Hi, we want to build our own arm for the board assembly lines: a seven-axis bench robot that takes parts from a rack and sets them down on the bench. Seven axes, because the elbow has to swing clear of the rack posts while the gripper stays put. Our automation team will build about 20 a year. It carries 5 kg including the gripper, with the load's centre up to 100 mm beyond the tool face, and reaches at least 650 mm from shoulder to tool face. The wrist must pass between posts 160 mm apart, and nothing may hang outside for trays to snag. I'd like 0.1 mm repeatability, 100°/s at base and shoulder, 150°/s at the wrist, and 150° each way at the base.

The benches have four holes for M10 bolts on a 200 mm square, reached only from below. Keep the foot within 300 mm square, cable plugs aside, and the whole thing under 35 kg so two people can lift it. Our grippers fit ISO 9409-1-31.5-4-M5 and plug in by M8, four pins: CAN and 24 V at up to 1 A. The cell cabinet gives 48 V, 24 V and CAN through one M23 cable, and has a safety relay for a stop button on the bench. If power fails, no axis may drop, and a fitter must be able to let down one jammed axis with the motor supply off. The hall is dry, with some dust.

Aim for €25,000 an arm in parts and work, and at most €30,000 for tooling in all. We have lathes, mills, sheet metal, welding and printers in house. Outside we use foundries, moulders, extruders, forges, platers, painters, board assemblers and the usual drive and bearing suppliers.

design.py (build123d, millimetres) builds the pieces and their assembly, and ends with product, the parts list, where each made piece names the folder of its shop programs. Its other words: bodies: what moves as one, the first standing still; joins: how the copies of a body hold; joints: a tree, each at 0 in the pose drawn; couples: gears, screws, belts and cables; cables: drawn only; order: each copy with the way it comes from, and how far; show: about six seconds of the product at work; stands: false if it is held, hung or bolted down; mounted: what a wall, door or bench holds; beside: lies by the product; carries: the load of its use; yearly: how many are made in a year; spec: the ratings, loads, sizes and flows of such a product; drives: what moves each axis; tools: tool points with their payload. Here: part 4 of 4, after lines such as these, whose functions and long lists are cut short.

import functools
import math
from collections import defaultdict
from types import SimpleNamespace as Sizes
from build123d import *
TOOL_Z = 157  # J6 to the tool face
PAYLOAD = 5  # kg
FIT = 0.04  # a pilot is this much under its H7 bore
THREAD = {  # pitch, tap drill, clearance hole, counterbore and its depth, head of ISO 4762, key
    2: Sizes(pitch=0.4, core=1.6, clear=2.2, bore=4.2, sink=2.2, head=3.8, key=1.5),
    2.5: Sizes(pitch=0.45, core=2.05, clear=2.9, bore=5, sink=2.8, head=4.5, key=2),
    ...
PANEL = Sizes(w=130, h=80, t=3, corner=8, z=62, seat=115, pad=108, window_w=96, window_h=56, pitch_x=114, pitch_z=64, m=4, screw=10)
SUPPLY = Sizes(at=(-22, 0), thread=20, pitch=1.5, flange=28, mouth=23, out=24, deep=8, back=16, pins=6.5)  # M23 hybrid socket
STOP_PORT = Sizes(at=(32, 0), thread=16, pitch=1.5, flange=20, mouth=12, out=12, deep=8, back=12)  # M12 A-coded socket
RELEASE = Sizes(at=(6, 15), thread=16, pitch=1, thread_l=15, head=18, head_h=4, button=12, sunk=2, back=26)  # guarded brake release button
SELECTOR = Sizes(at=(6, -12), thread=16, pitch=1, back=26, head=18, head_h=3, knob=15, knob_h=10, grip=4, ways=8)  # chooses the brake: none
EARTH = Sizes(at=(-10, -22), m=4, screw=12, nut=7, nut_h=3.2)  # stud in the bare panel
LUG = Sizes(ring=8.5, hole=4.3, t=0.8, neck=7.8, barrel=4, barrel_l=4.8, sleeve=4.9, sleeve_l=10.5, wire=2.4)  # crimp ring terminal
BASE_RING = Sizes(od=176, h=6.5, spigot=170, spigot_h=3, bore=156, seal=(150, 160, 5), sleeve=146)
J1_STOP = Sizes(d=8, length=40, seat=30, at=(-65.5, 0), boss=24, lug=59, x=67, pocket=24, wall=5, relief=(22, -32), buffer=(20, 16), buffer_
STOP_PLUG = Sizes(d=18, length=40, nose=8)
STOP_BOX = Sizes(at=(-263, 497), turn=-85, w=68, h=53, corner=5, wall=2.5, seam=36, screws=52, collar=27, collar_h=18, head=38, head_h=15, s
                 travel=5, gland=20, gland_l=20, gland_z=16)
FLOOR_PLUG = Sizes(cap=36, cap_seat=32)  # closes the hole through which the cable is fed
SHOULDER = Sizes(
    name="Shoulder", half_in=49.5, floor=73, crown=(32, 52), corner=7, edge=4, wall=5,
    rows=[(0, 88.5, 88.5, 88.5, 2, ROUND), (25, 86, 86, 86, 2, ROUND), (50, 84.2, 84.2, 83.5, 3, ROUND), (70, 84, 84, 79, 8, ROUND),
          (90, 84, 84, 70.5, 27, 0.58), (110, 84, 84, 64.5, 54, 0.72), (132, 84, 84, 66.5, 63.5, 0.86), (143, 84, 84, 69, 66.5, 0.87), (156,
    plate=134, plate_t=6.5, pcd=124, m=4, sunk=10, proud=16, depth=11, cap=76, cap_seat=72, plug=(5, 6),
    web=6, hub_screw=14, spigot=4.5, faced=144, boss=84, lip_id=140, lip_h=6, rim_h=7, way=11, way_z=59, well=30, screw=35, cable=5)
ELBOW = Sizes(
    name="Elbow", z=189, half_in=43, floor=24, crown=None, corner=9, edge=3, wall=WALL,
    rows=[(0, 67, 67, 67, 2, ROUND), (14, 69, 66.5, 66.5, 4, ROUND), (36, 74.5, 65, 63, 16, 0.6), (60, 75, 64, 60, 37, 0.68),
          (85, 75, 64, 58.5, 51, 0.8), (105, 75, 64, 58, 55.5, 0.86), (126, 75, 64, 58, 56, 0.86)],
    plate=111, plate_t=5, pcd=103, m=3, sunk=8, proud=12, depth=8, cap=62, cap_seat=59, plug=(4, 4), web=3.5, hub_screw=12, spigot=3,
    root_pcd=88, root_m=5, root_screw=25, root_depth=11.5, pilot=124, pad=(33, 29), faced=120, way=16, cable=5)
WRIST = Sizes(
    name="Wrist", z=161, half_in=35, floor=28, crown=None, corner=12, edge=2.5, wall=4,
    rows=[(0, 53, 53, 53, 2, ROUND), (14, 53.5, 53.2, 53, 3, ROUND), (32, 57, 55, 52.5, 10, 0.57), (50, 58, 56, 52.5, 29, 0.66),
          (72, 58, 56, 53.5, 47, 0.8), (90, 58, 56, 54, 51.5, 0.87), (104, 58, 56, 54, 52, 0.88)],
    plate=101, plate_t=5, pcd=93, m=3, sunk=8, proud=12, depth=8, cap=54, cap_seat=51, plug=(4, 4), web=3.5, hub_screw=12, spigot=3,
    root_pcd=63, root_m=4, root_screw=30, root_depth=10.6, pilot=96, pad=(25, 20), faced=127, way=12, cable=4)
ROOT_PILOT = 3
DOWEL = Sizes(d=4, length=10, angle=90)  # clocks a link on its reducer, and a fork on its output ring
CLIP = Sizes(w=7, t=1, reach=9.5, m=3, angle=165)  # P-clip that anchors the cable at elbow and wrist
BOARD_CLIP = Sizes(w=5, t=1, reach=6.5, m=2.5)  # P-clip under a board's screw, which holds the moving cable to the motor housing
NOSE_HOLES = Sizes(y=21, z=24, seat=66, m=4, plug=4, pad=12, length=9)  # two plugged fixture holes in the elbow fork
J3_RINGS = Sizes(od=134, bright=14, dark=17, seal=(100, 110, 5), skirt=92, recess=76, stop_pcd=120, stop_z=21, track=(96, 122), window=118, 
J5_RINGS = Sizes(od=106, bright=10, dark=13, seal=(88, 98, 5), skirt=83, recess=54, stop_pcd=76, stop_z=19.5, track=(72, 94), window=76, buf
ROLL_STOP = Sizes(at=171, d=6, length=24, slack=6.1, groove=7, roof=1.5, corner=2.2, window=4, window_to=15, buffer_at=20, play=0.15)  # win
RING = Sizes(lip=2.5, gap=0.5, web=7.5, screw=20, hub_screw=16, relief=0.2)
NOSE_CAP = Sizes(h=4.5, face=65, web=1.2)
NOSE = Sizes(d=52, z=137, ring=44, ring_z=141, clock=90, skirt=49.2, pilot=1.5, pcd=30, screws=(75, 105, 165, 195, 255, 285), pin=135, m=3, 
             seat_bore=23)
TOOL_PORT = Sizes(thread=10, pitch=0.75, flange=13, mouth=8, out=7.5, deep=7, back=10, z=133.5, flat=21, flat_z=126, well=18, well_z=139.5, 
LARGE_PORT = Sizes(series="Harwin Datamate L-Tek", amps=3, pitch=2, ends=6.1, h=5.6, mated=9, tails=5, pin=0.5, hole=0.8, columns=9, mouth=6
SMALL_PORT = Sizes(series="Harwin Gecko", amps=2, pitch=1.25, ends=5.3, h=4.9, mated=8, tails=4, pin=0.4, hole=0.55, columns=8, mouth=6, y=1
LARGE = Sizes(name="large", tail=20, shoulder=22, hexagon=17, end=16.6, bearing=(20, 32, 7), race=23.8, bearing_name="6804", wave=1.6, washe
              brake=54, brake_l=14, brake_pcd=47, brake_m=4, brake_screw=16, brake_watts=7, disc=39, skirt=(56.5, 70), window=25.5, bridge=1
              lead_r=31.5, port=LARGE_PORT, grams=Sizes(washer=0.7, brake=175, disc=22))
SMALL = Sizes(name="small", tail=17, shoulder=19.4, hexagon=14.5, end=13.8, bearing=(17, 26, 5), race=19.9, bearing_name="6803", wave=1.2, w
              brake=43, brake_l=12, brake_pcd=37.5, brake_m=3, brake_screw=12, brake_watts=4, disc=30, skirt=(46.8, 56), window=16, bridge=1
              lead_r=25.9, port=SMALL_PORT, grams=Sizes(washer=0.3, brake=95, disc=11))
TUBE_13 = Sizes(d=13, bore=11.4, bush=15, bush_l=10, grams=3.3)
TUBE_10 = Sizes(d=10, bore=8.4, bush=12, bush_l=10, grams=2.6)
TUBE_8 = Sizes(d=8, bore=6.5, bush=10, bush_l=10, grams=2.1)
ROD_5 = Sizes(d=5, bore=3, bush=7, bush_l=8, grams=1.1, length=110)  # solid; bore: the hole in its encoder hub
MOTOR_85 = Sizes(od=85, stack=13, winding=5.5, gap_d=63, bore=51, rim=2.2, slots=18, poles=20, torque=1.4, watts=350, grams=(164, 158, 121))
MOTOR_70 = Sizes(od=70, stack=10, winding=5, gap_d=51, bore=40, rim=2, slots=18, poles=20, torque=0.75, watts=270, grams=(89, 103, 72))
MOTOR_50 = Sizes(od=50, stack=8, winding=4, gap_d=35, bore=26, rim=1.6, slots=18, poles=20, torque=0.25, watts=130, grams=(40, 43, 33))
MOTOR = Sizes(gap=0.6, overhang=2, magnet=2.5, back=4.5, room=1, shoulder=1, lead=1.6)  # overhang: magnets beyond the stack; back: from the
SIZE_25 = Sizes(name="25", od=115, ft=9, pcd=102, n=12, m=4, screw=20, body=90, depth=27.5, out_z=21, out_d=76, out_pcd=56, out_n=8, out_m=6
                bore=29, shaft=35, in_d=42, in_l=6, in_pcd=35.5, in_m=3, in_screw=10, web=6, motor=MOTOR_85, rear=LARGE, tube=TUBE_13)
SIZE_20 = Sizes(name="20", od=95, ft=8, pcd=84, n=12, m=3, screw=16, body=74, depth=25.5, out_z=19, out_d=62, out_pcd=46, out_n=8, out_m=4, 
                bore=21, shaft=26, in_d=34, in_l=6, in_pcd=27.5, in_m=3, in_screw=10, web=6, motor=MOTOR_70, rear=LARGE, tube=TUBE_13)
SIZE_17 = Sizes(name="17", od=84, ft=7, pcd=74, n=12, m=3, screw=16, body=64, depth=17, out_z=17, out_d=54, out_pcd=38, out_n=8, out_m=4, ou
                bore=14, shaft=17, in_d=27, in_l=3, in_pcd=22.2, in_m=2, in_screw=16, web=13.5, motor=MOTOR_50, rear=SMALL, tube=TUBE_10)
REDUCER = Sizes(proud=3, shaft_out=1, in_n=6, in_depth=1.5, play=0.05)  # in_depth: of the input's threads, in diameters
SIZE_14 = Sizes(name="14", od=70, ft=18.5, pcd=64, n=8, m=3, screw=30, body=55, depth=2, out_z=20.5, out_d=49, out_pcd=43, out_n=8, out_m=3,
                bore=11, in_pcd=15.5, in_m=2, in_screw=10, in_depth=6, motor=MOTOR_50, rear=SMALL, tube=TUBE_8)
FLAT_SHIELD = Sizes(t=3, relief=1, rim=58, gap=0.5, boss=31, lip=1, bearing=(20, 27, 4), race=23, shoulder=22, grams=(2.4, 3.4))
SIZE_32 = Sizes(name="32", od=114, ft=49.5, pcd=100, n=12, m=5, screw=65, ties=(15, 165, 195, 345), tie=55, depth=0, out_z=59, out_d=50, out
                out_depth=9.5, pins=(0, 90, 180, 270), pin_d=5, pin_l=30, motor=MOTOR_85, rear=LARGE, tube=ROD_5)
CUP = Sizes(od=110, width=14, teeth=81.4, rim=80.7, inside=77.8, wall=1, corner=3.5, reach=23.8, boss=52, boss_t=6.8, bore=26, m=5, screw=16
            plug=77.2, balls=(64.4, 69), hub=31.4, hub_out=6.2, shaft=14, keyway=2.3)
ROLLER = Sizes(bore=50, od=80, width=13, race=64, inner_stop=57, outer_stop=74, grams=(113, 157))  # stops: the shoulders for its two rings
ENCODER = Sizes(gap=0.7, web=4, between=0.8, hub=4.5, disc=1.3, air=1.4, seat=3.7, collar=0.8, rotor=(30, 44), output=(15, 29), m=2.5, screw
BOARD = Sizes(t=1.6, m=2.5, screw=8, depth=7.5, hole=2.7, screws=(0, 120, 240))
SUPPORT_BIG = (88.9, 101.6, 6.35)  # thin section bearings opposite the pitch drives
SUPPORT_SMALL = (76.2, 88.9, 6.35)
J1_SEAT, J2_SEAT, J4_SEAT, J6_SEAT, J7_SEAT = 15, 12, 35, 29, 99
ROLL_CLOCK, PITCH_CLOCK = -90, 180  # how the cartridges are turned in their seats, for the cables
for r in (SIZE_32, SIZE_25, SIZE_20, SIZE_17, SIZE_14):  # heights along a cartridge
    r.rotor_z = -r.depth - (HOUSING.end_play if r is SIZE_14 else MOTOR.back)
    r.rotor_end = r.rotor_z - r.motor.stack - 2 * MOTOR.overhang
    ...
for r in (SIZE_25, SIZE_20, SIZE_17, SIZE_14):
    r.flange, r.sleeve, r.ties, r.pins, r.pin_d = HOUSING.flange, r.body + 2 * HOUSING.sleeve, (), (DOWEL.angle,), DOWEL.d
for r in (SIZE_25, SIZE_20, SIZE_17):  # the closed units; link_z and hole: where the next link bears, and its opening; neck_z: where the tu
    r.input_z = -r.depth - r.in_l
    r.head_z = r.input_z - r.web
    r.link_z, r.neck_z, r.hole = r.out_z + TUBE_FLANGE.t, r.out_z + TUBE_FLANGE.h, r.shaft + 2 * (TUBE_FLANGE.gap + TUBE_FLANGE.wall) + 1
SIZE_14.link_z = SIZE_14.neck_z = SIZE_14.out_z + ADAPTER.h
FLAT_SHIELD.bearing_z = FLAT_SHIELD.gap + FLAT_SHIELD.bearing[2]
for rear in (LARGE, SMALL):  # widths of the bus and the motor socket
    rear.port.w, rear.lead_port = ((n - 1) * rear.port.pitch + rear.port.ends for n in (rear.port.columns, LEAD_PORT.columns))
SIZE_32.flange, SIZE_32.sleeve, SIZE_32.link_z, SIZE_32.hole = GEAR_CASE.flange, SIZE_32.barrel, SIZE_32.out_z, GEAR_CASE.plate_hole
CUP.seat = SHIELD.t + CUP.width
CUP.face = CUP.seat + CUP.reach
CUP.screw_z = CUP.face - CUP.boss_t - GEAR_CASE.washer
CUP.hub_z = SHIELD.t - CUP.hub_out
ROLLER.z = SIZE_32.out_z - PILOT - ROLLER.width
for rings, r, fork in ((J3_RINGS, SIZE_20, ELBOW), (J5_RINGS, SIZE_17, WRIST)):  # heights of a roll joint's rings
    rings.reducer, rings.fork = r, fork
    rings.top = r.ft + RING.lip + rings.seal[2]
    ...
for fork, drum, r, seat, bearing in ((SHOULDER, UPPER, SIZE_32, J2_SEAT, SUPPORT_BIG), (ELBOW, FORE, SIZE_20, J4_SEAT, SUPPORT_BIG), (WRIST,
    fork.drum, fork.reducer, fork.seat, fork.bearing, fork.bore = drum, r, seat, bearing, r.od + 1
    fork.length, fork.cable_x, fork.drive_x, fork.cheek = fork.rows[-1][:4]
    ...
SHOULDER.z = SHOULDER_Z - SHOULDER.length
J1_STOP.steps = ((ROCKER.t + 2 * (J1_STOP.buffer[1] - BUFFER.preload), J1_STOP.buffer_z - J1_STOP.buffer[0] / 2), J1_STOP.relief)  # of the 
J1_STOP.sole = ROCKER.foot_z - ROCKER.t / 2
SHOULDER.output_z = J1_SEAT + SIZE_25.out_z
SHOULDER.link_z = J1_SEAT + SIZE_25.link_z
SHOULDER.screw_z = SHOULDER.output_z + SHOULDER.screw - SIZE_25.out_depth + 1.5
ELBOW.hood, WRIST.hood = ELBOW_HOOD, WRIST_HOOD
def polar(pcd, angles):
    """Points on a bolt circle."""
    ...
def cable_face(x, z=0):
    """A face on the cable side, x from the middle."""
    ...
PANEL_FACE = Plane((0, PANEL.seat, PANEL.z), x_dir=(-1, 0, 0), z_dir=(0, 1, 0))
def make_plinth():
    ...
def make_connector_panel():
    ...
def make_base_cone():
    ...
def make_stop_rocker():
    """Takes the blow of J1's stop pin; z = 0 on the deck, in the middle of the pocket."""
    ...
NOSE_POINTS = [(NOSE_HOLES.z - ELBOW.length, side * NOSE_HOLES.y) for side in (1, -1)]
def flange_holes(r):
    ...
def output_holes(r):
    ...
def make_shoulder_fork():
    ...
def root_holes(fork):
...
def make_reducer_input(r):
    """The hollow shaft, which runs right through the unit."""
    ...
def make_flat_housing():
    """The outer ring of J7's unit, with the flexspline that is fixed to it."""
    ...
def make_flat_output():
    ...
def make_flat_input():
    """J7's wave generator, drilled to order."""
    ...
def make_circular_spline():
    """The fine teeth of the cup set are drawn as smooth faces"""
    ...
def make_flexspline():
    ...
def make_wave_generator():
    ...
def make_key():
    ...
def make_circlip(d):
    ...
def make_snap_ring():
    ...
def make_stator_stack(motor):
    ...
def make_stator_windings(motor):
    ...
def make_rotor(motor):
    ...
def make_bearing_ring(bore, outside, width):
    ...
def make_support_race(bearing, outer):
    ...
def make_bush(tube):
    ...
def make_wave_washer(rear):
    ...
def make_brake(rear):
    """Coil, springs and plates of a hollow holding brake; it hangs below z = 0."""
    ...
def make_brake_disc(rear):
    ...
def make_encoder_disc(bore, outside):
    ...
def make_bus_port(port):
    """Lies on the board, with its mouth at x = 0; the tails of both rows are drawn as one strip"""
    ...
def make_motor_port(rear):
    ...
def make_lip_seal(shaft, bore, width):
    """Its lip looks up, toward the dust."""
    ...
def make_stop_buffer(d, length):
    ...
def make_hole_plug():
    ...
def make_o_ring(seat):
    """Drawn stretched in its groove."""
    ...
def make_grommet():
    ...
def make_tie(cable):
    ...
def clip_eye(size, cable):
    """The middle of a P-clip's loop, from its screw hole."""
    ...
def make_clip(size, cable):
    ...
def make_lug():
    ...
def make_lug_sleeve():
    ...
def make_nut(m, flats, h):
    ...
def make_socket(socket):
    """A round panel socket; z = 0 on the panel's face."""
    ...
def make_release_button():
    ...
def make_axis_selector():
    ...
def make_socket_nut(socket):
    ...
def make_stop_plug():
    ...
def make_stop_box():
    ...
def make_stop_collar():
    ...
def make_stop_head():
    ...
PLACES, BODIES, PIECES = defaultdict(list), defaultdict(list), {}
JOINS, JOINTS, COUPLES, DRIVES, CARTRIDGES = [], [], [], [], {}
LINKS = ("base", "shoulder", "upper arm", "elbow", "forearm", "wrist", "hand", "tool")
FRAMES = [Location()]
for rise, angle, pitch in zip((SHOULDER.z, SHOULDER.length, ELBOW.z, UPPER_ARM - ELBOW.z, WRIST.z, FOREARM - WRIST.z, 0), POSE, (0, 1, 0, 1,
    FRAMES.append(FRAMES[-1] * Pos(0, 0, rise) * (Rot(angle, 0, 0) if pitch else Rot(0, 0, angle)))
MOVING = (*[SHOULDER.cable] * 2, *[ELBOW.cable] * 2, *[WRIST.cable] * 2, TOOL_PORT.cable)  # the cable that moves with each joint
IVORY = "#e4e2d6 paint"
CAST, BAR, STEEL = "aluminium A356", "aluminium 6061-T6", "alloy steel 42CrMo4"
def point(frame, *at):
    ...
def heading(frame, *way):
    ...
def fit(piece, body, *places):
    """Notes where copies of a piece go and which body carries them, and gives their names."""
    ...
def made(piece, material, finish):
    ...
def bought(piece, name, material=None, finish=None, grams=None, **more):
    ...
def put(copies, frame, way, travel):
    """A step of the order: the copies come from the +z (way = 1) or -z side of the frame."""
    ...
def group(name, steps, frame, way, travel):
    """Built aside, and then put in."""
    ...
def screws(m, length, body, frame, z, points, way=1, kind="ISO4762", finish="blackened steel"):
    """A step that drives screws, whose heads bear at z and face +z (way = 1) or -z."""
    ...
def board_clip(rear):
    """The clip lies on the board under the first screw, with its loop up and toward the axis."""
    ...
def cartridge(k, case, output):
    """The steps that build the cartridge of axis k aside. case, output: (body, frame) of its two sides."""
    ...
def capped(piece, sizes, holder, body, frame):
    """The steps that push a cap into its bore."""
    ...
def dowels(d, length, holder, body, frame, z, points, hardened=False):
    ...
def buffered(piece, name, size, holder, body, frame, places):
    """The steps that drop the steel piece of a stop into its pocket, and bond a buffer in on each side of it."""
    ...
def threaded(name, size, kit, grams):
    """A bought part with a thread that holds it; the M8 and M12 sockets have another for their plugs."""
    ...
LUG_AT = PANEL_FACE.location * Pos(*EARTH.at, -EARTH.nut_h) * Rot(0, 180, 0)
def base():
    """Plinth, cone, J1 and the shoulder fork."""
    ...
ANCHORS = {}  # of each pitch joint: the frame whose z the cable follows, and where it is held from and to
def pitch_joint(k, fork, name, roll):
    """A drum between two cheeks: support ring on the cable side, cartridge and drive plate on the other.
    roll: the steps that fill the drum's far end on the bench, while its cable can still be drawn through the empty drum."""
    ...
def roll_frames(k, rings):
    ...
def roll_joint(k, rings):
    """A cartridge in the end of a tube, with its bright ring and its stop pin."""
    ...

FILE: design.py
def next_fork(k, rings, colour):
    """The dark ring of a roll joint with its stop, and the fork on it."""
    r, fork, arm, root, (seat, output) = rings.reducer, rings.fork, LINKS[k + 1], FRAMES[k + 1], roll_frames(k, rings)
    dark = fit(made(f"J{k + 1} output ring", BAR, colour), arm, output)
    casting, plug = fit(made(f"{fork.name} fork", CAST, IVORY), arm, root), made("Floor plug", "acetal (POM)", "black plastic")
    buffers = [Rot(0, 0, 90 + side * ROLL_STOP.buffer_at) * Pos((rings.track[0] + rings.buffer[0]) / 2, 0, rings.buffer[0] / 2) for side in (1, -1)]
    steps = [put(dark, seat, 1, 20), screws(r.out_m, RING.hub_screw, arm, output, r.link_z + RING.web, output_holes(r)),
             *buffered(f"J{k + 1} stop dog", f"J{k + 1} stop buffer", rings.buffer, dark, arm, output * Pos(0, 0, rings.track_z), buffers),
             dowels(DOWEL.d, DOWEL.length, dark, arm, root, ROOT_PILOT, polar(fork.root_pcd, [DOWEL.angle])), put(casting, seat, 1, 15),
             screws(fork.root_m, fork.root_screw, arm, root, fork.floor - THREAD[fork.root_m].sink, root_holes(fork)),
             *capped(plug, FLOOR_PLUG, casting, arm, root * Pos(0, 0, fork.floor))]
    if fork is ELBOW:
        steps.append(screws(NOSE_HOLES.m, NOSE_HOLES.plug, arm, root * cable_face(NOSE_HOLES.seat, fork.length).location, -0.3, NOSE_POINTS, kind="ISO4026"))
    return steps


NOSE_AT = FRAMES[7] * Pos(0, 0, NOSE_BASE) * Rot(0, 0, NOSE.clock)


def tool_joint():
    """J7 gets its cap and its nose on the bench, where the tool's lead is plugged into its board."""
    r, seat, side = SIZE_14, FRAMES[6] * Pos(0, 0, J7_SEAT) * Rot(0, 0, ROLL_CLOCK), NOSE_AT * SOCKET_SEAT.location
    socket = threaded("Tool socket", TOOL_PORT, "circular connector M8 A, 4 pins, panel, front mount, sealed, 30 V, 3 A", 6)
    steps = [*cartridge(6, ("hand", seat), ("tool", NOSE_AT * Pos(0, 0, -r.link_z))), put(fit(made("Nose cap", BAR, IVORY), "hand", seat * Pos(0, 0, r.ft)), seat, 1, 20),
             put(fit(made("Tool nose", STEEL, "blackened steel"), "tool", NOSE_AT), seat, 1, 10), screws(NOSE.m, NOSE.screw, "tool", NOSE_AT, NOSE.web, NOSE_SCREWS),
             put(fit(socket, "tool", side), side, 1, 25)]
    return [*group("J7", steps, seat, 1, 85), screws(r.m, r.screw, "hand", seat, r.ft + NOSE_CAP.web, flange_holes(r), kind="ISO7380")]


STOP_AT = Pos(*STOP_BOX.at) * Rot(0, 0, STOP_BOX.turn)
STOP_PLUG_AT = PANEL_FACE.location * Pos(*STOP_PORT.at, PANEL.t + STOP_PORT.out)


def stop_station():
    kit, lid = "emergency stop station 68 x 68, mushroom head, 2 NC", STOP_AT * Pos(0, 0, STOP_BOX.h)
    plug = bought("Stop plug", "circular cable plug M12 A, 4 pins, straight, 4 A", "pa66", "black plastic", 22,
                  threads=[{"male": True, "d": STOP_PORT.mouth, "pitch": 1, "from": [0, 0, 0], "to": [0, 0, 1 - STOP_PLUG.nose]}])
    station = fit(bought("Stop box", kit, "abs", "light grey plastic", 130), "base", STOP_AT) + fit(bought("Stop collar", kit, "zinc", "chrome", 30), "base", lid)
    station += fit(bought("Stop head", kit, "pa6", "red plastic", 14), "base", lid)
    return [put(station, lid, 1, 20), put(fit(plug, "base", STOP_PLUG_AT), STOP_PLUG_AT, 1, 15)]


ORDER = [*base(), *pitch_joint(1, SHOULDER, "Upper arm", roll_joint(2, J3_RINGS)), *next_fork(2, J3_RINGS, "#14306e paint"),
         *pitch_joint(3, ELBOW, "Forearm", roll_joint(4, J5_RINGS)), *next_fork(4, J5_RINGS, "#10141f paint"),
         *pitch_joint(5, WRIST, "Wrist body", tool_joint()), *stop_station()]


# The bus has eight lines, from the panel on from board to board: four rails of safety low voltage, their return, the CAN pair and the selector's line.
#   Motor rail: 48 V, 15 A and 30 A peak, through the cabinet's 16 A breaker, precharge resistor and safety contactor; the brake chopper lies on the arm's side.
#   Logic rail: 24 V from a 5 A supply, always on; boards, tool and one released brake take 2.3 A. Gate rail: 24 V, 0.1 A. Brake rail: 24 V, 1.7 A.
#   Each has a 3 A fuse in the cabinet. Each board fuses its bridge, and a small board's 7 A fuse guards the cores beyond it too.
#   Up to J4 the motor rail and the return have six cores and contacts each (0.25 mm2, 18 A); the other lines have one. From J4 on all cores are 0.14 mm2, the most
#   that a small plug takes: four for the motor rail (8 A, in series with J5's fuse) and five for the return (10 A). Of the small bus plugs, only the tool's has contact 11.
#   The M23's earth pin is wired to the panel's stud. A solder jumper on the J7 board ends the CAN pair in 120 ohms.
# Motors: J1 and J2 take 9 A (25 A peak), J3 and J4 7 A (17 A), J5 to J7 3.4 A (8 A), each from the bridge on its own board, by a flat lead with its thermistor.
# Brakes: 0.3 A at most, from the brake rail through a switch on the same board, which is read back. Encoders: two sensors under each board read the two discs.
# Stop button: two channels by the floor cable to the M12 socket, on to the M23 socket and the safety relay, which a drive's fault opens as well. It cuts the motor,
#   the gate and the brake rail. No motor can feed the last two, so the bridges stop switching and the brakes close, whatever a controller does.
# Release: the selector puts one of eight voltages on its line, and so names one axis or none. While the button is held it feeds the brake and the gate rail from
#   the logic rail; the motor rail stays cut. The named board alone shorts its motor through the low transistors and then opens its brake, so that a loaded axis
#   sinks at 2 to 6 degrees a second. The safety relay restarts only if it finds both rails dead.
# Tool: CAN and 24 V go from the J7 board through its tube to the M8 socket. An electronic fuse on that board switches the 24 V and limits it to 1.6 A.
# The bus twists in the tube of each roll joint, and winds and unwinds in a spiral behind each pitch joint. The fork anchors it between the two, and a clip on the
#   motor housing at each end. Its crimped contacts are threaded through tubes and grommet, and then pushed into their plug housings.
#   A roll cartridge is plugged on the bench; a pitch cartridge through the support ring, before cap or hood.
# It is a bundle of loose PTFE cores in a braided sleeve, drawn as one round cable
BUS = [  # diameter, which falls with the current, and the way through each link, in that link's own axes
    (6,  # supply socket to J1
     [(23, 70, 63.5), (32.5, 11, 84), (44, -20, 129.5), (46.5, -26.5, 178), (32.5, -25, 202.5)]),
    (5,  # J1 to J2
     [(25, -13.5, 210.5), (25, -25.5, 188.5), (34.5, -14, 157), (26.5, 6.5, 137), (-1, 18.5, 145.5), (-7, 11, 176.5), (-1.5, 3, 198.5)],
     [(-7, 0, 49), (-17, 0, 54.5), (-41, 0, 55.5), (-63, 0, 63.5), (-70.5, 0, 88)],
     [(-70.5, -16, 147), (-71.5, -22.5, 161), (-72, -14.5, 188), (-70, 20, 186), (-67.5, 28.5, 153.5), (-64, 11.5, 131)],
     [(-63, 18, -21), (-63, -9.5, -26.5), (-63, -27.5, -5), (-63, -18, 21.5), (-62, 10, 28), (-61, 33.5, 9), (-59, 24, -20.5)]),
    (5,  # J2 to J3
     [(-53.5, 24.5, -22), (-25, 9.5, -42.5), (-21, 6, -46), (-15, -4.5, -51), (-22, -48, -23.5), (-10.5, -42.5, 28.5), (-12, -39, 43.5), (-20, -26.5, 63)]),
    (5,  # J3 to J4
     [(-31.5, -12.5, 45), (-37.5, -0.5, 39), (-34.5, 15, 36.5), (-18.5, 24.5, 41), (-10, 22.5, 45), (-4.5, 18.5, 49)],
     [(-2, -0.5, -6), (-12.5, -2.5, 5.5), (-34.5, -6.5, 13), (-47, -7.5, 20.5), (-55, -6, 35.5), (-59.5, -2, 47), (-66.5, 1, 55.5), (-72, 3, 64.5)],
     [(-75, -12, 106.5), (-76.5, -26.5, 125), (-76.5, -22.5, 155.5), (-74, 15, 156.5), (-72, 32, 129), (-69, 19, 99.5)],
     [(-66, -27.5, 18), (-64, 1.5, 33), (-62.5, 30, 17.5), (-60.5, 32.5, -9.5), (-56.5, 16.5, -23)]),
    (4,  # J4 to J5
     [(-52.5, 25, -21.5), (-16.5, 1.5, -42), (-13, -1, -43.5), (-4.5, -8.5, -44.5), (1.5, -42, -17.5), (3.5, -38, 25), (-1.5, -39, 39), (-17, -25, 57)]),
    (4,  # J5 to J6
     [(-17.5, -13.5, 53.5), (-22, -3, 45.5), (-23.5, 20.5, 34.5), (-2, 31, 33), (12.5, 16, 39.5), (11, 6, 47)],
     [(-1.5, -0.5, -4), (-8.5, -2.5, 7), (-30, -6.5, 19.5), (-42.5, -4, 31.5), (-51.5, 0.5, 41.5)],
     [(-59, -9.5, 84), (-62, -21.5, 102), (-64, -15, 124.5), (-61.5, 10.5, 126.5), (-58, 24, 106), (-55, 14, 84.5)],
     [(-53, -2, -24), (-52, -22, -10), (-51, -19.5, 14), (-51, 2, 24.5), (-51.5, 24.5, 11.5), (-50, 22.5, -12), (-45, 10, -18.5)]),
    (4,  # J6 to J7
     [(-42.5, 19, -20.5), (-6.5, 0, -33), (-5, -1, -33.5), (3, -7.5, -34), (1.5, -36, -25), (-17, -42, -1), (-15.5, -38.5, 24.5), (-20, -24.5, 41.5)]),
]
TOOL_LOOP = [(-16.5, -19, 40.5), (-24.5, -8.5, 30), (-17.5, 5, 28.5), (-8, 8, 34.5)]
STOP_LINK = [(-28, 87, 62), (-8.5, 74, 62), (11.5, 86, 62)]
RELEASE_LINK = [(-2, 80, 75.5), (11, 76.5, 71.5), (20, 84.5, 69)]
SELECTOR_LINK = [(-2, 80, 51), (11, 76.5, 53.5), (20, 84.5, 55)]
EARTH_WIRE = [(35.5, 107.5, 40.5), (40, 100, 42), (39, 91.5, 47), (33.5, 87.5, 55), (29.5, 93, 61)]
STOP_CORD = [(-350, 495, 8), (-368, 460, 3.5), (-335, 410, 3.5), (-240, 370, 3.5), (-140, 331, 3.5), (-84, 306, 4), (-44, 262, 22), (-32, 215, 54)]


def station(body, frame, at, way=None):
    """A point of a cable's way, and its direction if something sets it."""
    return [body, point(frame, *at), way and heading(frame, *way)]


def stations(k, points):
    return [station(LINKS[k], FRAMES[k], at) for at in points]


def bus_port(k, side):
    """The mouth of the bus socket at which the cable arrives (side = 1) or leaves (-1)."""
    unit, port = CARTRIDGES[k], CARTRIDGES[k].r.rear.port
    return [station(unit.body, unit.face, (port.mouth, side * port.y, BOARD.t + port.rise), (-side, 0, 0))]


def clipped_port(k, side):
    """That mouth, a quarter turn over the board, and the two ends of the clip."""
    unit, port, half = CARTRIDGES[k], CARTRIDGES[k].r.rear.port, BOARD_CLIP.w / 2
    mouth, (x, _, z) = port.mouth, point(board_clip(unit.r.rear), *clip_eye(BOARD_CLIP, MOVING[k]))
    bend = mouth + (x - mouth) / math.sqrt(2), side * (half + (port.y - half) / math.sqrt(2)), z
    way = [*bus_port(k, side), station(unit.body, unit.face, bend), *(station(unit.body, unit.face, (x, y, z), (0, 1, 0)) for y in (side * half, -side * half))]
    return way[::-side]


def through_tube(k):
    unit = CARTRIDGES[k]
    return [station(body, unit.at, (0, 0, z), (0, 0, 1)) for body, z in ((LINKS[k], unit.r.tube_z + 2), (LINKS[k + 1], unit.r.out_z - 2))]


def anchor(k):
    frame, ends = ANCHORS[k]
    return [station(LINKS[k], frame, (0, 0, z), (0, 0, -1)) for z in ends]


def cable(d, finish, stops):
    """Where nothing sets its direction, the cable follows the circle through a point and its neighbours."""
    for before, here, after in zip(stops, stops[1:], stops[2:]):
        a, b = Vector(here[1]) - Vector(before[1]), Vector(after[1]) - Vector(here[1])
        here[2] = here[2] or [round(v, 4) for v in (a * (b.length / a.length) + b * (a.length / b.length)).normalized()]
    return {"d": d, "finish": finish, "through": stops}


def socket_end(socket, way, pin=(0, 0)):
    return [station("base", PANEL_FACE.location, (socket.at[0] + pin[0], socket.at[1] + pin[1], PANEL.t - socket.back), (0, 0, way))]


def motor_leads(unit):
    """From the windings and from the brake, along the skirt's window, to the socket under the board."""
    r, rear, back, plug = unit.r, unit.r.rear, (0, 0, -1), unit.r.board_z + unit.r.rear.port.mated
    exit_r = min(max(rear.lead_r, r.motor.gap_d / 2 + MOTOR.lead), r.motor.od / 2 - r.motor.rim - MOTOR.lead)
    motor = [(-exit_r, 0, r.stack_end - r.motor.winding), (-rear.lead_r, 0, plug)]
    brake = [(-(rear.brake + MOTOR.lead) / 2, -rear.lead_port / 4, r.brake_z - 1), (-rear.lead_r, -rear.lead_port / 4, plug)]
    return [cable(MOTOR.lead, finish, [station(unit.body, unit.at, stop, back) for stop in lead]) for lead, finish in ((motor, "red rubber"), (brake, "blue rubber"))]


def bus():
    """From the supply socket to J1, and from each board to the next."""
    ways = [socket_end(SUPPLY, -1) + stations(0, BUS[0][1]) + bus_port(0, 1)]
    for k, (_, *parts) in enumerate(BUS[1:]):
        if k % 2:  # from a pitch board, round its motor and through the neck
            ways.append(bus_port(k, -1) + stations(k + 1, parts[0]) + bus_port(k + 1, 1))
        else:  # from a roll board through its tube, up the leg and into the spiral
            loop, leg, outer, inner = parts
            ways.append(clipped_port(k, -1) + stations(k, loop) + through_tube(k) + stations(k + 1, leg) + anchor(k + 1)
                        + stations(k + 1, outer) + stations(k + 2, inner) + clipped_port(k + 1, 1))
    return [cable(BUS[k][0], "orange rubber", way) for k, way in enumerate(ways)]


def tool_lead():
    """From J7's board through its tube, and in a quarter turn to the back of the socket."""
    bend, z = TOOL_PORT.flat - TOOL_PORT.back, TOOL_PORT.z - NOSE_BASE
    turn = [station("tool", NOSE_AT, (0, 0, z - bend), (0, 0, 1)), station("tool", NOSE_AT, (bend, 0, z), (1, 0, 0))]
    return cable(TOOL_PORT.cable, "black rubber", [*clipped_port(6, -1), *stations(6, TOOL_LOOP), *through_tube(6), *turn])


CABLES = [*bus(), *(lead for k in sorted(CARTRIDGES) for lead in motor_leads(CARTRIDGES[k])), tool_lead(),
          cable(3, "black rubber", socket_end(RELEASE, -1) + stations(0, RELEASE_LINK) + socket_end(SUPPLY, 1, (0, SUPPLY.pins))),
          cable(3, "black rubber", socket_end(SELECTOR, -1) + stations(0, SELECTOR_LINK) + socket_end(SUPPLY, 1, (0, -SUPPLY.pins))),
          cable(4, "black rubber", socket_end(STOP_PORT, -1) + stations(0, STOP_LINK) + socket_end(SUPPLY, 1, (SUPPLY.pins, 0))),
          cable(LUG.wire, "green rubber", [*(station("base", LUG_AT, (LUG.neck + x, 0, LUG.barrel / 2), (1, 0, 0)) for x in (LUG.barrel_l - LUG.t, LUG.sleeve_l)),
                                           *stations(0, EARTH_WIRE), *socket_end(SUPPLY, 1, (-SUPPLY.pins, 0))]),
          cable(7, "black rubber", [station("base", STOP_AT, (0, -STOP_BOX.w / 2 - STOP_BOX.gland_l, STOP_BOX.gland_z), (0, -1, 0)), *stations(0, STOP_CORD),
                                    station("base", STOP_PLUG_AT, (0, 0, STOP_PLUG.length), (0, 0, -1))])]


def copies(name, piece):
    return [place * piece for place in PLACES[name]]


if __name__ == "__main__":
    assembly = Compound(children=[
        *copies("Plinth", make_plinth()),  # Plinth
        *copies("Connector panel", make_connector_panel()),  # Connector panel
        *copies("Base cone", make_base_cone()),  # Base cone
        *copies("Stop rocker", make_stop_rocker()),  # Stop rocker
        *copies("Base ring", make_base_ring()),  # Base ring
        *copies("Seal sleeve", make_seal_sleeve()),  # Seal sleeve
        *copies("Shoulder fork", make_shoulder_fork()),  # Shoulder fork
        *copies("Upper arm", make_upper_arm()),  # Upper arm
        *copies("Elbow fork", make_elbow_fork()),  # Elbow fork
        *copies("Forearm", make_forearm()),  # Forearm
        *copies("Wrist fork", make_wrist_fork()),  # Wrist fork
        *copies("Wrist body", make_wrist_body()),  # Wrist body
        *copies("Tool nose", make_tool_nose()),  # Tool nose
        *copies("Stop box", make_stop_box()),  # Stop box
        *copies("Stop collar", make_stop_collar()),  # Stop collar
        *copies("Stop head", make_stop_head()),  # Stop head
        *copies("Stop plug", make_stop_plug()),  # Stop plug
        *copies("Floor plug", make_floor_plug()),  # Floor plug
        *copies("Nose cap", make_nose_cap()),  # Nose cap
        *copies("Shoulder drive plate", make_drive_plate(SHOULDER)),  # Shoulder drive plate
        *copies("Shoulder support ring", make_support_ring(SHOULDER)),  # Shoulder support ring
        *copies("Shoulder cap", make_cap(SHOULDER)),  # Shoulder cap
        *copies("Elbow drive plate", make_drive_plate(ELBOW)),  # Elbow drive plate
        *copies("Elbow support ring", make_support_ring(ELBOW)),  # Elbow support ring
        *copies("Elbow cap", make_cap(ELBOW)),  # Elbow cap
        *copies("Elbow hood", make_hood(ELBOW)),  # Elbow hood
        *copies("Wrist drive plate", make_drive_plate(WRIST)),  # Wrist drive plate
        *copies("Wrist support ring", make_support_ring(WRIST)),  # Wrist support ring
        *copies("Wrist cap", make_cap(WRIST)),  # Wrist cap
        *copies("Wrist hood", make_hood(WRIST)),  # Wrist hood
        *copies("J3 seal ring", make_seal_ring(J3_RINGS)),  # J3 seal ring
        *copies("J3 output ring", make_output_ring(J3_RINGS)),  # J3 output ring
        *copies("J3 stop dog", make_stop_dog(J3_RINGS)),  # J3 stop dog
        *copies("J5 seal ring", make_seal_ring(J5_RINGS)),  # J5 seal ring
        *copies("J5 output ring", make_output_ring(J5_RINGS)),  # J5 output ring
        *copies("J5 stop dog", make_stop_dog(J5_RINGS)),  # J5 stop dog
        *copies("Gear housing", make_gear_housing()),  # Gear housing
        *copies("Bearing cap", make_bearing_cap()),  # Bearing cap
        *copies("End shield", make_end_shield()),  # End shield
        *copies("End shield 14", make_flat_shield()),  # End shield 14
        *copies("Output hub", make_output_hub()),  # Output hub
        *copies("Boss washer", make_boss_washer()),  # Boss washer

        *copies("Motor housing 32", make_motor_housing(SIZE_32)),  # Motor housing 32
        *copies("Motor housing 25", make_motor_housing(SIZE_25)),  # Motor housing 25
        *copies("Motor housing 20", make_motor_housing(SIZE_20)),  # Motor housing 20
        *copies("Motor housing 17", make_motor_housing(SIZE_17)),  # Motor housing 17
        *copies("Motor housing 14", make_motor_housing(SIZE_14)),  # Motor housing 14
        *copies("Rotor shaft 85", make_rotor_shaft(SIZE_25)),  # Rotor shaft 85
        *copies("Rotor shaft 85 keyed", make_keyed_shaft()),  # Rotor shaft 85 keyed
        *copies("Rotor shaft 70", make_rotor_shaft(SIZE_20)),  # Rotor shaft 70
        *copies("Rotor shaft 50", make_rotor_shaft(SIZE_17)),  # Rotor shaft 50
        *copies("Rotor shaft 50 long", make_long_shaft()),  # Rotor shaft 50 long
        *copies("Cable tube 25", make_cable_tube(SIZE_25)),  # Cable tube 25
        *copies("Cable tube 20", make_cable_tube(SIZE_20)),  # Cable tube 20
        *copies("Cable tube 17", make_cable_tube(SIZE_17)),  # Cable tube 17
        *copies("Cable tube 14", make_cable_tube(SIZE_14)),  # Cable tube 14
        *copies("Tube flange 25", make_tube_flange(SIZE_25)),  # Tube flange 25
        *copies("Tube flange 20", make_tube_flange(SIZE_20)),  # Tube flange 20
        *copies("Tube flange 17", make_tube_flange(SIZE_17)),  # Tube flange 17
        *copies("Tube flange 14", make_adapter()),  # Tube flange 14
        *copies("Rotor encoder hub large", make_rotor_hub(LARGE)),  # Rotor encoder hub large
        *copies("Rotor encoder hub small", make_rotor_hub(SMALL)),  # Rotor encoder hub small
        *copies("Output encoder hub 13", make_tube_hub(TUBE_13)),  # Output encoder hub 13
        *copies("Output encoder hub 10", make_tube_hub(TUBE_10)),  # Output encoder hub 10
        *copies("Output encoder hub 8", make_tube_hub(TUBE_8)),  # Output encoder hub 8
        *copies("Output encoder hub 5", make_tube_hub(ROD_5)),  # Output encoder hub 5
        *copies("Drive board large", make_drive_board(LARGE)),  # Drive board large
        *copies("Drive board small", make_drive_board(SMALL)),  # Drive board small
        *copies("Reducer 25 housing", make_reducer_housing(SIZE_25)),  # Reducer 25 housing
        *copies("Reducer 25 output", make_reducer_output(SIZE_25)),  # Reducer 25 output
        *copies("Reducer 25 input", make_reducer_input(SIZE_25)),  # Reducer 25 input
        *copies("Circular spline", make_circular_spline()),  # Circular spline
        *copies("Flexspline", make_flexspline()),  # Flexspline
        *copies("Wave generator", make_wave_generator()),  # Wave generator
        *copies("Roller bearing inner ring", make_bearing_ring(ROLLER.bore, ROLLER.race, ROLLER.width)),  # Roller bearing inner ring
        *copies("Roller bearing outer ring", make_bearing_ring(ROLLER.race + 2 * REDUCER.play, ROLLER.od, ROLLER.width)),  # Roller bearing outer ring
        *copies("Encoder rod", make_dowel(ROD_5.d - FIT, ROD_5.length)),  # Encoder rod
        *copies("Key", make_key()),  # Key
        *copies("Circlip 14", make_circlip(CUP.shaft)),  # Circlip 14
        *copies("Circlip 20", make_circlip(LARGE.tail)),  # Circlip 20
        *copies("Snap ring 32", make_snap_ring()),  # Snap ring 32
        *copies("Reducer 20 high-torque housing", make_reducer_housing(SIZE_20)),  # Reducer 20 high-torque housing
        *copies("Reducer 20 high-torque output", make_reducer_output(SIZE_20)),  # Reducer 20 high-torque output
        *copies("Reducer 20 high-torque input", make_reducer_input(SIZE_20)),  # Reducer 20 high-torque input
        *copies("Reducer 17 flat housing", make_reducer_housing(SIZE_17)),  # Reducer 17 flat housing
        *copies("Reducer 17 flat output", make_reducer_output(SIZE_17)),  # Reducer 17 flat output
        *copies("Reducer 17 flat input", make_reducer_input(SIZE_17)),  # Reducer 17 flat input
        *copies("Reducer 14 flat housing", make_flat_housing()),  # Reducer 14 flat housing
        *copies("Reducer 14 flat output", make_flat_output()),  # Reducer 14 flat output
        *copies("Reducer 14 flat input", make_flat_input()),  # Reducer 14 flat input
        *copies("Bearing 6704 inner ring", make_bearing_ring(FLAT_SHIELD.bearing[0], FLAT_SHIELD.race, FLAT_SHIELD.bearing[2])),  # Bearing 6704 inner ring
        *copies("Bearing 6704 outer ring", make_bearing_ring(FLAT_SHIELD.race + 2 * REDUCER.play, *FLAT_SHIELD.bearing[1:])),  # Bearing 6704 outer ring
        *copies("Stator 85 stack", make_stator_stack(MOTOR_85)),  # Stator 85 stack
        *copies("Stator 85 windings", make_stator_windings(MOTOR_85)),  # Stator 85 windings
        *copies("Rotor 85", make_rotor(MOTOR_85)),  # Rotor 85
        *copies("Stator 70 stack", make_stator_stack(MOTOR_70)),  # Stator 70 stack
        *copies("Stator 70 windings", make_stator_windings(MOTOR_70)),  # Stator 70 windings
        *copies("Rotor 70", make_rotor(MOTOR_70)),  # Rotor 70
        *copies("Stator 50 stack", make_stator_stack(MOTOR_50)),  # Stator 50 stack
        *copies("Stator 50 windings", make_stator_windings(MOTOR_50)),  # Stator 50 windings
        *copies("Rotor 50", make_rotor(MOTOR_50)),  # Rotor 50
        *copies("Bush 13", make_bush(TUBE_13)),  # Bush 13
        *copies("Bush 10", make_bush(TUBE_10)),  # Bush 10
        *copies("Bush 8", make_bush(TUBE_8)),  # Bush 8
        *copies("Bush 5", make_bush(ROD_5)),  # Bush 5
        *copies("Bearing 6804 inner ring", make_bearing_ring(LARGE.bearing[0], LARGE.race, LARGE.bearing[2])),  # Bearing 6804 inner ring
        *copies("Bearing 6804 outer ring", make_bearing_ring(LARGE.race, *LARGE.bearing[1:])),  # Bearing 6804 outer ring
        *copies("Wave washer 32", make_wave_washer(LARGE)),  # Wave washer 32
        *copies("Brake 54", make_brake(LARGE)),  # Brake 54
        *copies("Brake 54 disc", make_brake_disc(LARGE)),  # Brake 54 disc
        *copies("Brake 54 light", make_brake(LARGE)),  # Brake 54 light
        *copies("Brake 54 light disc", make_brake_disc(LARGE)),  # Brake 54 light disc
        *copies("Bearing 6803 inner ring", make_bearing_ring(SMALL.bearing[0], SMALL.race, SMALL.bearing[2])),  # Bearing 6803 inner ring
        *copies("Bearing 6803 outer ring", make_bearing_ring(SMALL.race, *SMALL.bearing[1:])),  # Bearing 6803 outer ring
        *copies("Wave washer 26", make_wave_washer(SMALL)),  # Wave washer 26
        *copies("Brake 43", make_brake(SMALL)),  # Brake 43
        *copies("Brake 43 disc", make_brake_disc(SMALL)),  # Brake 43 disc
        *copies("Rotor encoder disc", make_encoder_disc(*ENCODER.rotor)),  # Rotor encoder disc
        *copies("Output encoder disc", make_encoder_disc(*ENCODER.output)),  # Output encoder disc
        *copies("Motor socket large", make_motor_port(LARGE)),  # Motor socket large
        *copies("Bus in socket large", make_bus_port(LARGE_PORT)),  # Bus in socket large
        *copies("Bus out socket large", make_bus_port(LARGE_PORT)),  # Bus out socket large
        *copies("Motor socket small", make_motor_port(SMALL)),  # Motor socket small
        *copies("Bus in socket small", make_bus_port(SMALL_PORT)),  # Bus in socket small
        *copies("Bus out socket small", make_bus_port(SMALL_PORT)),  # Bus out socket small
        *copies("Support bearing 88.9 inner ring", make_support_race(SUPPORT_BIG, False)),  # Support bearing 88.9 inner ring
        *copies("Support bearing 88.9 outer ring", make_support_race(SUPPORT_BIG, True)),  # Support bearing 88.9 outer ring
        *copies("Support bearing 76.2 inner ring", make_support_race(SUPPORT_SMALL, False)),  # Support bearing 76.2 inner ring
        *copies("Support bearing 76.2 outer ring", make_support_race(SUPPORT_SMALL, True)),  # Support bearing 76.2 outer ring
        *copies("Lip seal 150", make_lip_seal(*BASE_RING.seal)),  # Lip seal 150
        *copies("Lip seal 100", make_lip_seal(*J3_RINGS.seal)),  # Lip seal 100
        *copies("Lip seal 88", make_lip_seal(*J5_RINGS.seal)),  # Lip seal 88
        *copies("Supply socket", make_socket(SUPPLY)),  # Supply socket
        *copies("Supply socket nut", make_socket_nut(SUPPLY)),  # Supply socket nut
        *copies("Stop socket", make_socket(STOP_PORT)),  # Stop socket
        *copies("Stop socket nut", make_socket_nut(STOP_PORT)),  # Stop socket nut
        *copies("Release button", make_release_button()),  # Release button
        *copies("Release button nut", make_socket_nut(RELEASE)),  # Release button nut
        *copies("Axis selector", make_axis_selector()),  # Axis selector
        *copies("Axis selector nut", make_socket_nut(SELECTOR)),  # Axis selector nut
        *copies("Tool socket", make_socket(TOOL_PORT)),  # Tool socket
        *copies("Stop buffer", make_stop_buffer(*J1_STOP.buffer)),  # Stop buffer
        *copies("J3 stop buffer", make_stop_buffer(*J3_RINGS.buffer)),  # J3 stop buffer
        *copies("J5 stop buffer", make_stop_buffer(*J5_RINGS.buffer)),  # J5 stop buffer
        *copies("Hole plug", make_hole_plug()),  # Hole plug
        *copies("Button screw M3x6", make_screw(3, 6, button=True)),  # Button screw M3x6
        *copies("Button screw M3x12", make_screw(3, 12, button=True)),  # Button screw M3x12
        *copies("Button screw M3x30", make_screw(3, 30, button=True)),  # Button screw M3x30
        *copies("Dowel 4x10", make_dowel(4, 10)),  # Dowel 4x10
        *copies("Dowel 5x30", make_dowel(5, 30)),  # Dowel 5x30
        *copies("Dowel 6x24", make_dowel(6, 24)),  # Dowel 6x24
        *copies("Dowel 8x16", make_dowel(8, 16)),  # Dowel 8x16
        *copies("Dowel 8x40", make_dowel(8, 40)),  # Dowel 8x40
        *copies("Screw M2x10", make_screw(2, 10)),  # Screw M2x10
        *copies("Screw M2x16", make_screw(2, 16)),  # Screw M2x16
        *copies("Screw M2.5x8", make_screw(2.5, 8)),  # Screw M2.5x8
        *copies("Screw M3x6", make_screw(3, 6)),  # Screw M3x6
        *copies("Screw M3x8", make_screw(3, 8)),  # Screw M3x8
        *copies("Screw M3x10", make_screw(3, 10)),  # Screw M3x10
        *copies("Screw M3x12", make_screw(3, 12)),  # Screw M3x12
        *copies("Screw M3x16", make_screw(3, 16)),  # Screw M3x16
        *copies("Screw M3x20", make_screw(3, 20)),  # Screw M3x20
        *copies("Screw M4x10", make_screw(4, 10)),  # Screw M4x10
        *copies("Screw M4x12", make_screw(4, 12)),  # Screw M4x12
        *copies("Screw M4x16", make_screw(4, 16)),  # Screw M4x16
        *copies("Screw M4x20", make_screw(4, 20)),  # Screw M4x20
        *copies("Screw M4x30", make_screw(4, 30)),  # Screw M4x30
        *copies("Screw M5x16", make_screw(5, 16)),  # Screw M5x16
        *copies("Screw M5x25", make_screw(5, 25)),  # Screw M5x25
        *copies("Screw M5x55", make_screw(5, 55)),  # Screw M5x55
        *copies("Screw M5x65", make_screw(5, 65)),  # Screw M5x65
        *copies("Screw M6x14", make_screw(6, 14)),  # Screw M6x14
        *copies("Screw M6x35", make_screw(6, 35)),  # Screw M6x35
        *copies("Screw M10x25", make_screw(10, 25)),  # Screw M10x25
        *copies("Set screw M2.5x4", make_set_screw(2.5, 4)),  # Set screw M2.5x4
        *copies("Set screw M4x4", make_set_screw(4, 4)),  # Set screw M4x4
        *copies("Set screw M5x6", make_set_screw(5, 6)),  # Set screw M5x6
        *copies("O-ring 69", make_o_ring(SHOULDER.cap_seat)),  # O-ring 69
        *copies("O-ring 56", make_o_ring(ELBOW.cap_seat)),  # O-ring 56
        *copies("O-ring 48", make_o_ring(WRIST.cap_seat)),  # O-ring 48
        *copies("O-ring 29", make_o_ring(FLOOR_PLUG.cap_seat)),  # O-ring 29
        *copies("Grommet", make_grommet()),  # Grommet
        *copies("Cable tie", make_tie(SHOULDER.cable)),  # Cable tie
        *copies("Cable clip 5", make_clip(CLIP, ELBOW.cable)),  # Cable clip 5
        *copies("Cable clip 4", make_clip(CLIP, WRIST.cable)),  # Cable clip 4
        *copies("Board clip 5", make_clip(BOARD_CLIP, ELBOW.cable)),  # Board clip 5
        *copies("Board clip 4", make_clip(BOARD_CLIP, WRIST.cable)),  # Board clip 4
        *copies("Board clip 3", make_clip(BOARD_CLIP, TOOL_PORT.cable)),  # Board clip 3
        *copies("Earth terminal", make_lug()),  # Earth terminal
        *copies("Nut M4", make_nut(EARTH.m, EARTH.nut, EARTH.nut_h)),  # Nut M4
        *copies("Earth terminal sleeve", make_lug_sleeve()),  # Earth terminal sleeve
        *copies("O-ring 86", make_o_ring(SUPPORT_BIG[0])),  # O-ring 86
        *copies("O-ring 73", make_o_ring(SUPPORT_SMALL[0])),  # O-ring 73
    ])

ON_SHELF, OFF_SHELF = (0, 0, 0, 0, 0, 0, 0), (21, -2, -6, 20, 0, 0, 0)
OVER_BENCH, ON_BENCH = (-91, 9, -120, -179, 66, -32, 150), (-91, -10, -120, -171, 81, -26, 180)

product = {
    "name": "Seven-axis bench robot arm",
    "yearly": 20,
    "pieces": PIECES,
    "bodies": {name: BODIES[name] for name in (*LINKS, *(f"J{k} rotor" for k in range(1, 8)))},
    "joins": JOINS,
    "joints": sorted(JOINTS, key=lambda joint: joint["name"]),
    "couples": COUPLES,
    "drives": sorted(DRIVES, key=lambda drive: drive["joint"]),
    "tools": [{"on": "Tool nose-1", "at": point(FRAMES[7], 0, 0, TOOL_Z), "payload_kg": PAYLOAD}],
    "cables": CABLES,
    "order": ORDER,
    "stands": False,
    "mounted": ["Plinth-1"],
    "beside": ["Stop box-1", "Stop collar-1", "Stop head-1"],
    "show": [{"move": {f"J{k}": angle for k, angle in enumerate(angles, 1)}, "seconds": seconds} for angles, seconds in (
        (OFF_SHELF, 0.6), (OVER_BENCH, 1.9), (ON_BENCH, 0.6), (OVER_BENCH, 0.5), (OFF_SHELF, 1.9), (ON_SHELF, 0.6))],
    "carries": [{"on": ["Tool nose-1"], "newtons": round(9.81 * PAYLOAD)}],
    "spec": {"grams": 31500, "volts": 48, "mates": [["Tool nose-1", "PCD 31.5"]]},  # the mass is an estimate: 28.5 kg of arm, and plinth and stop box
}
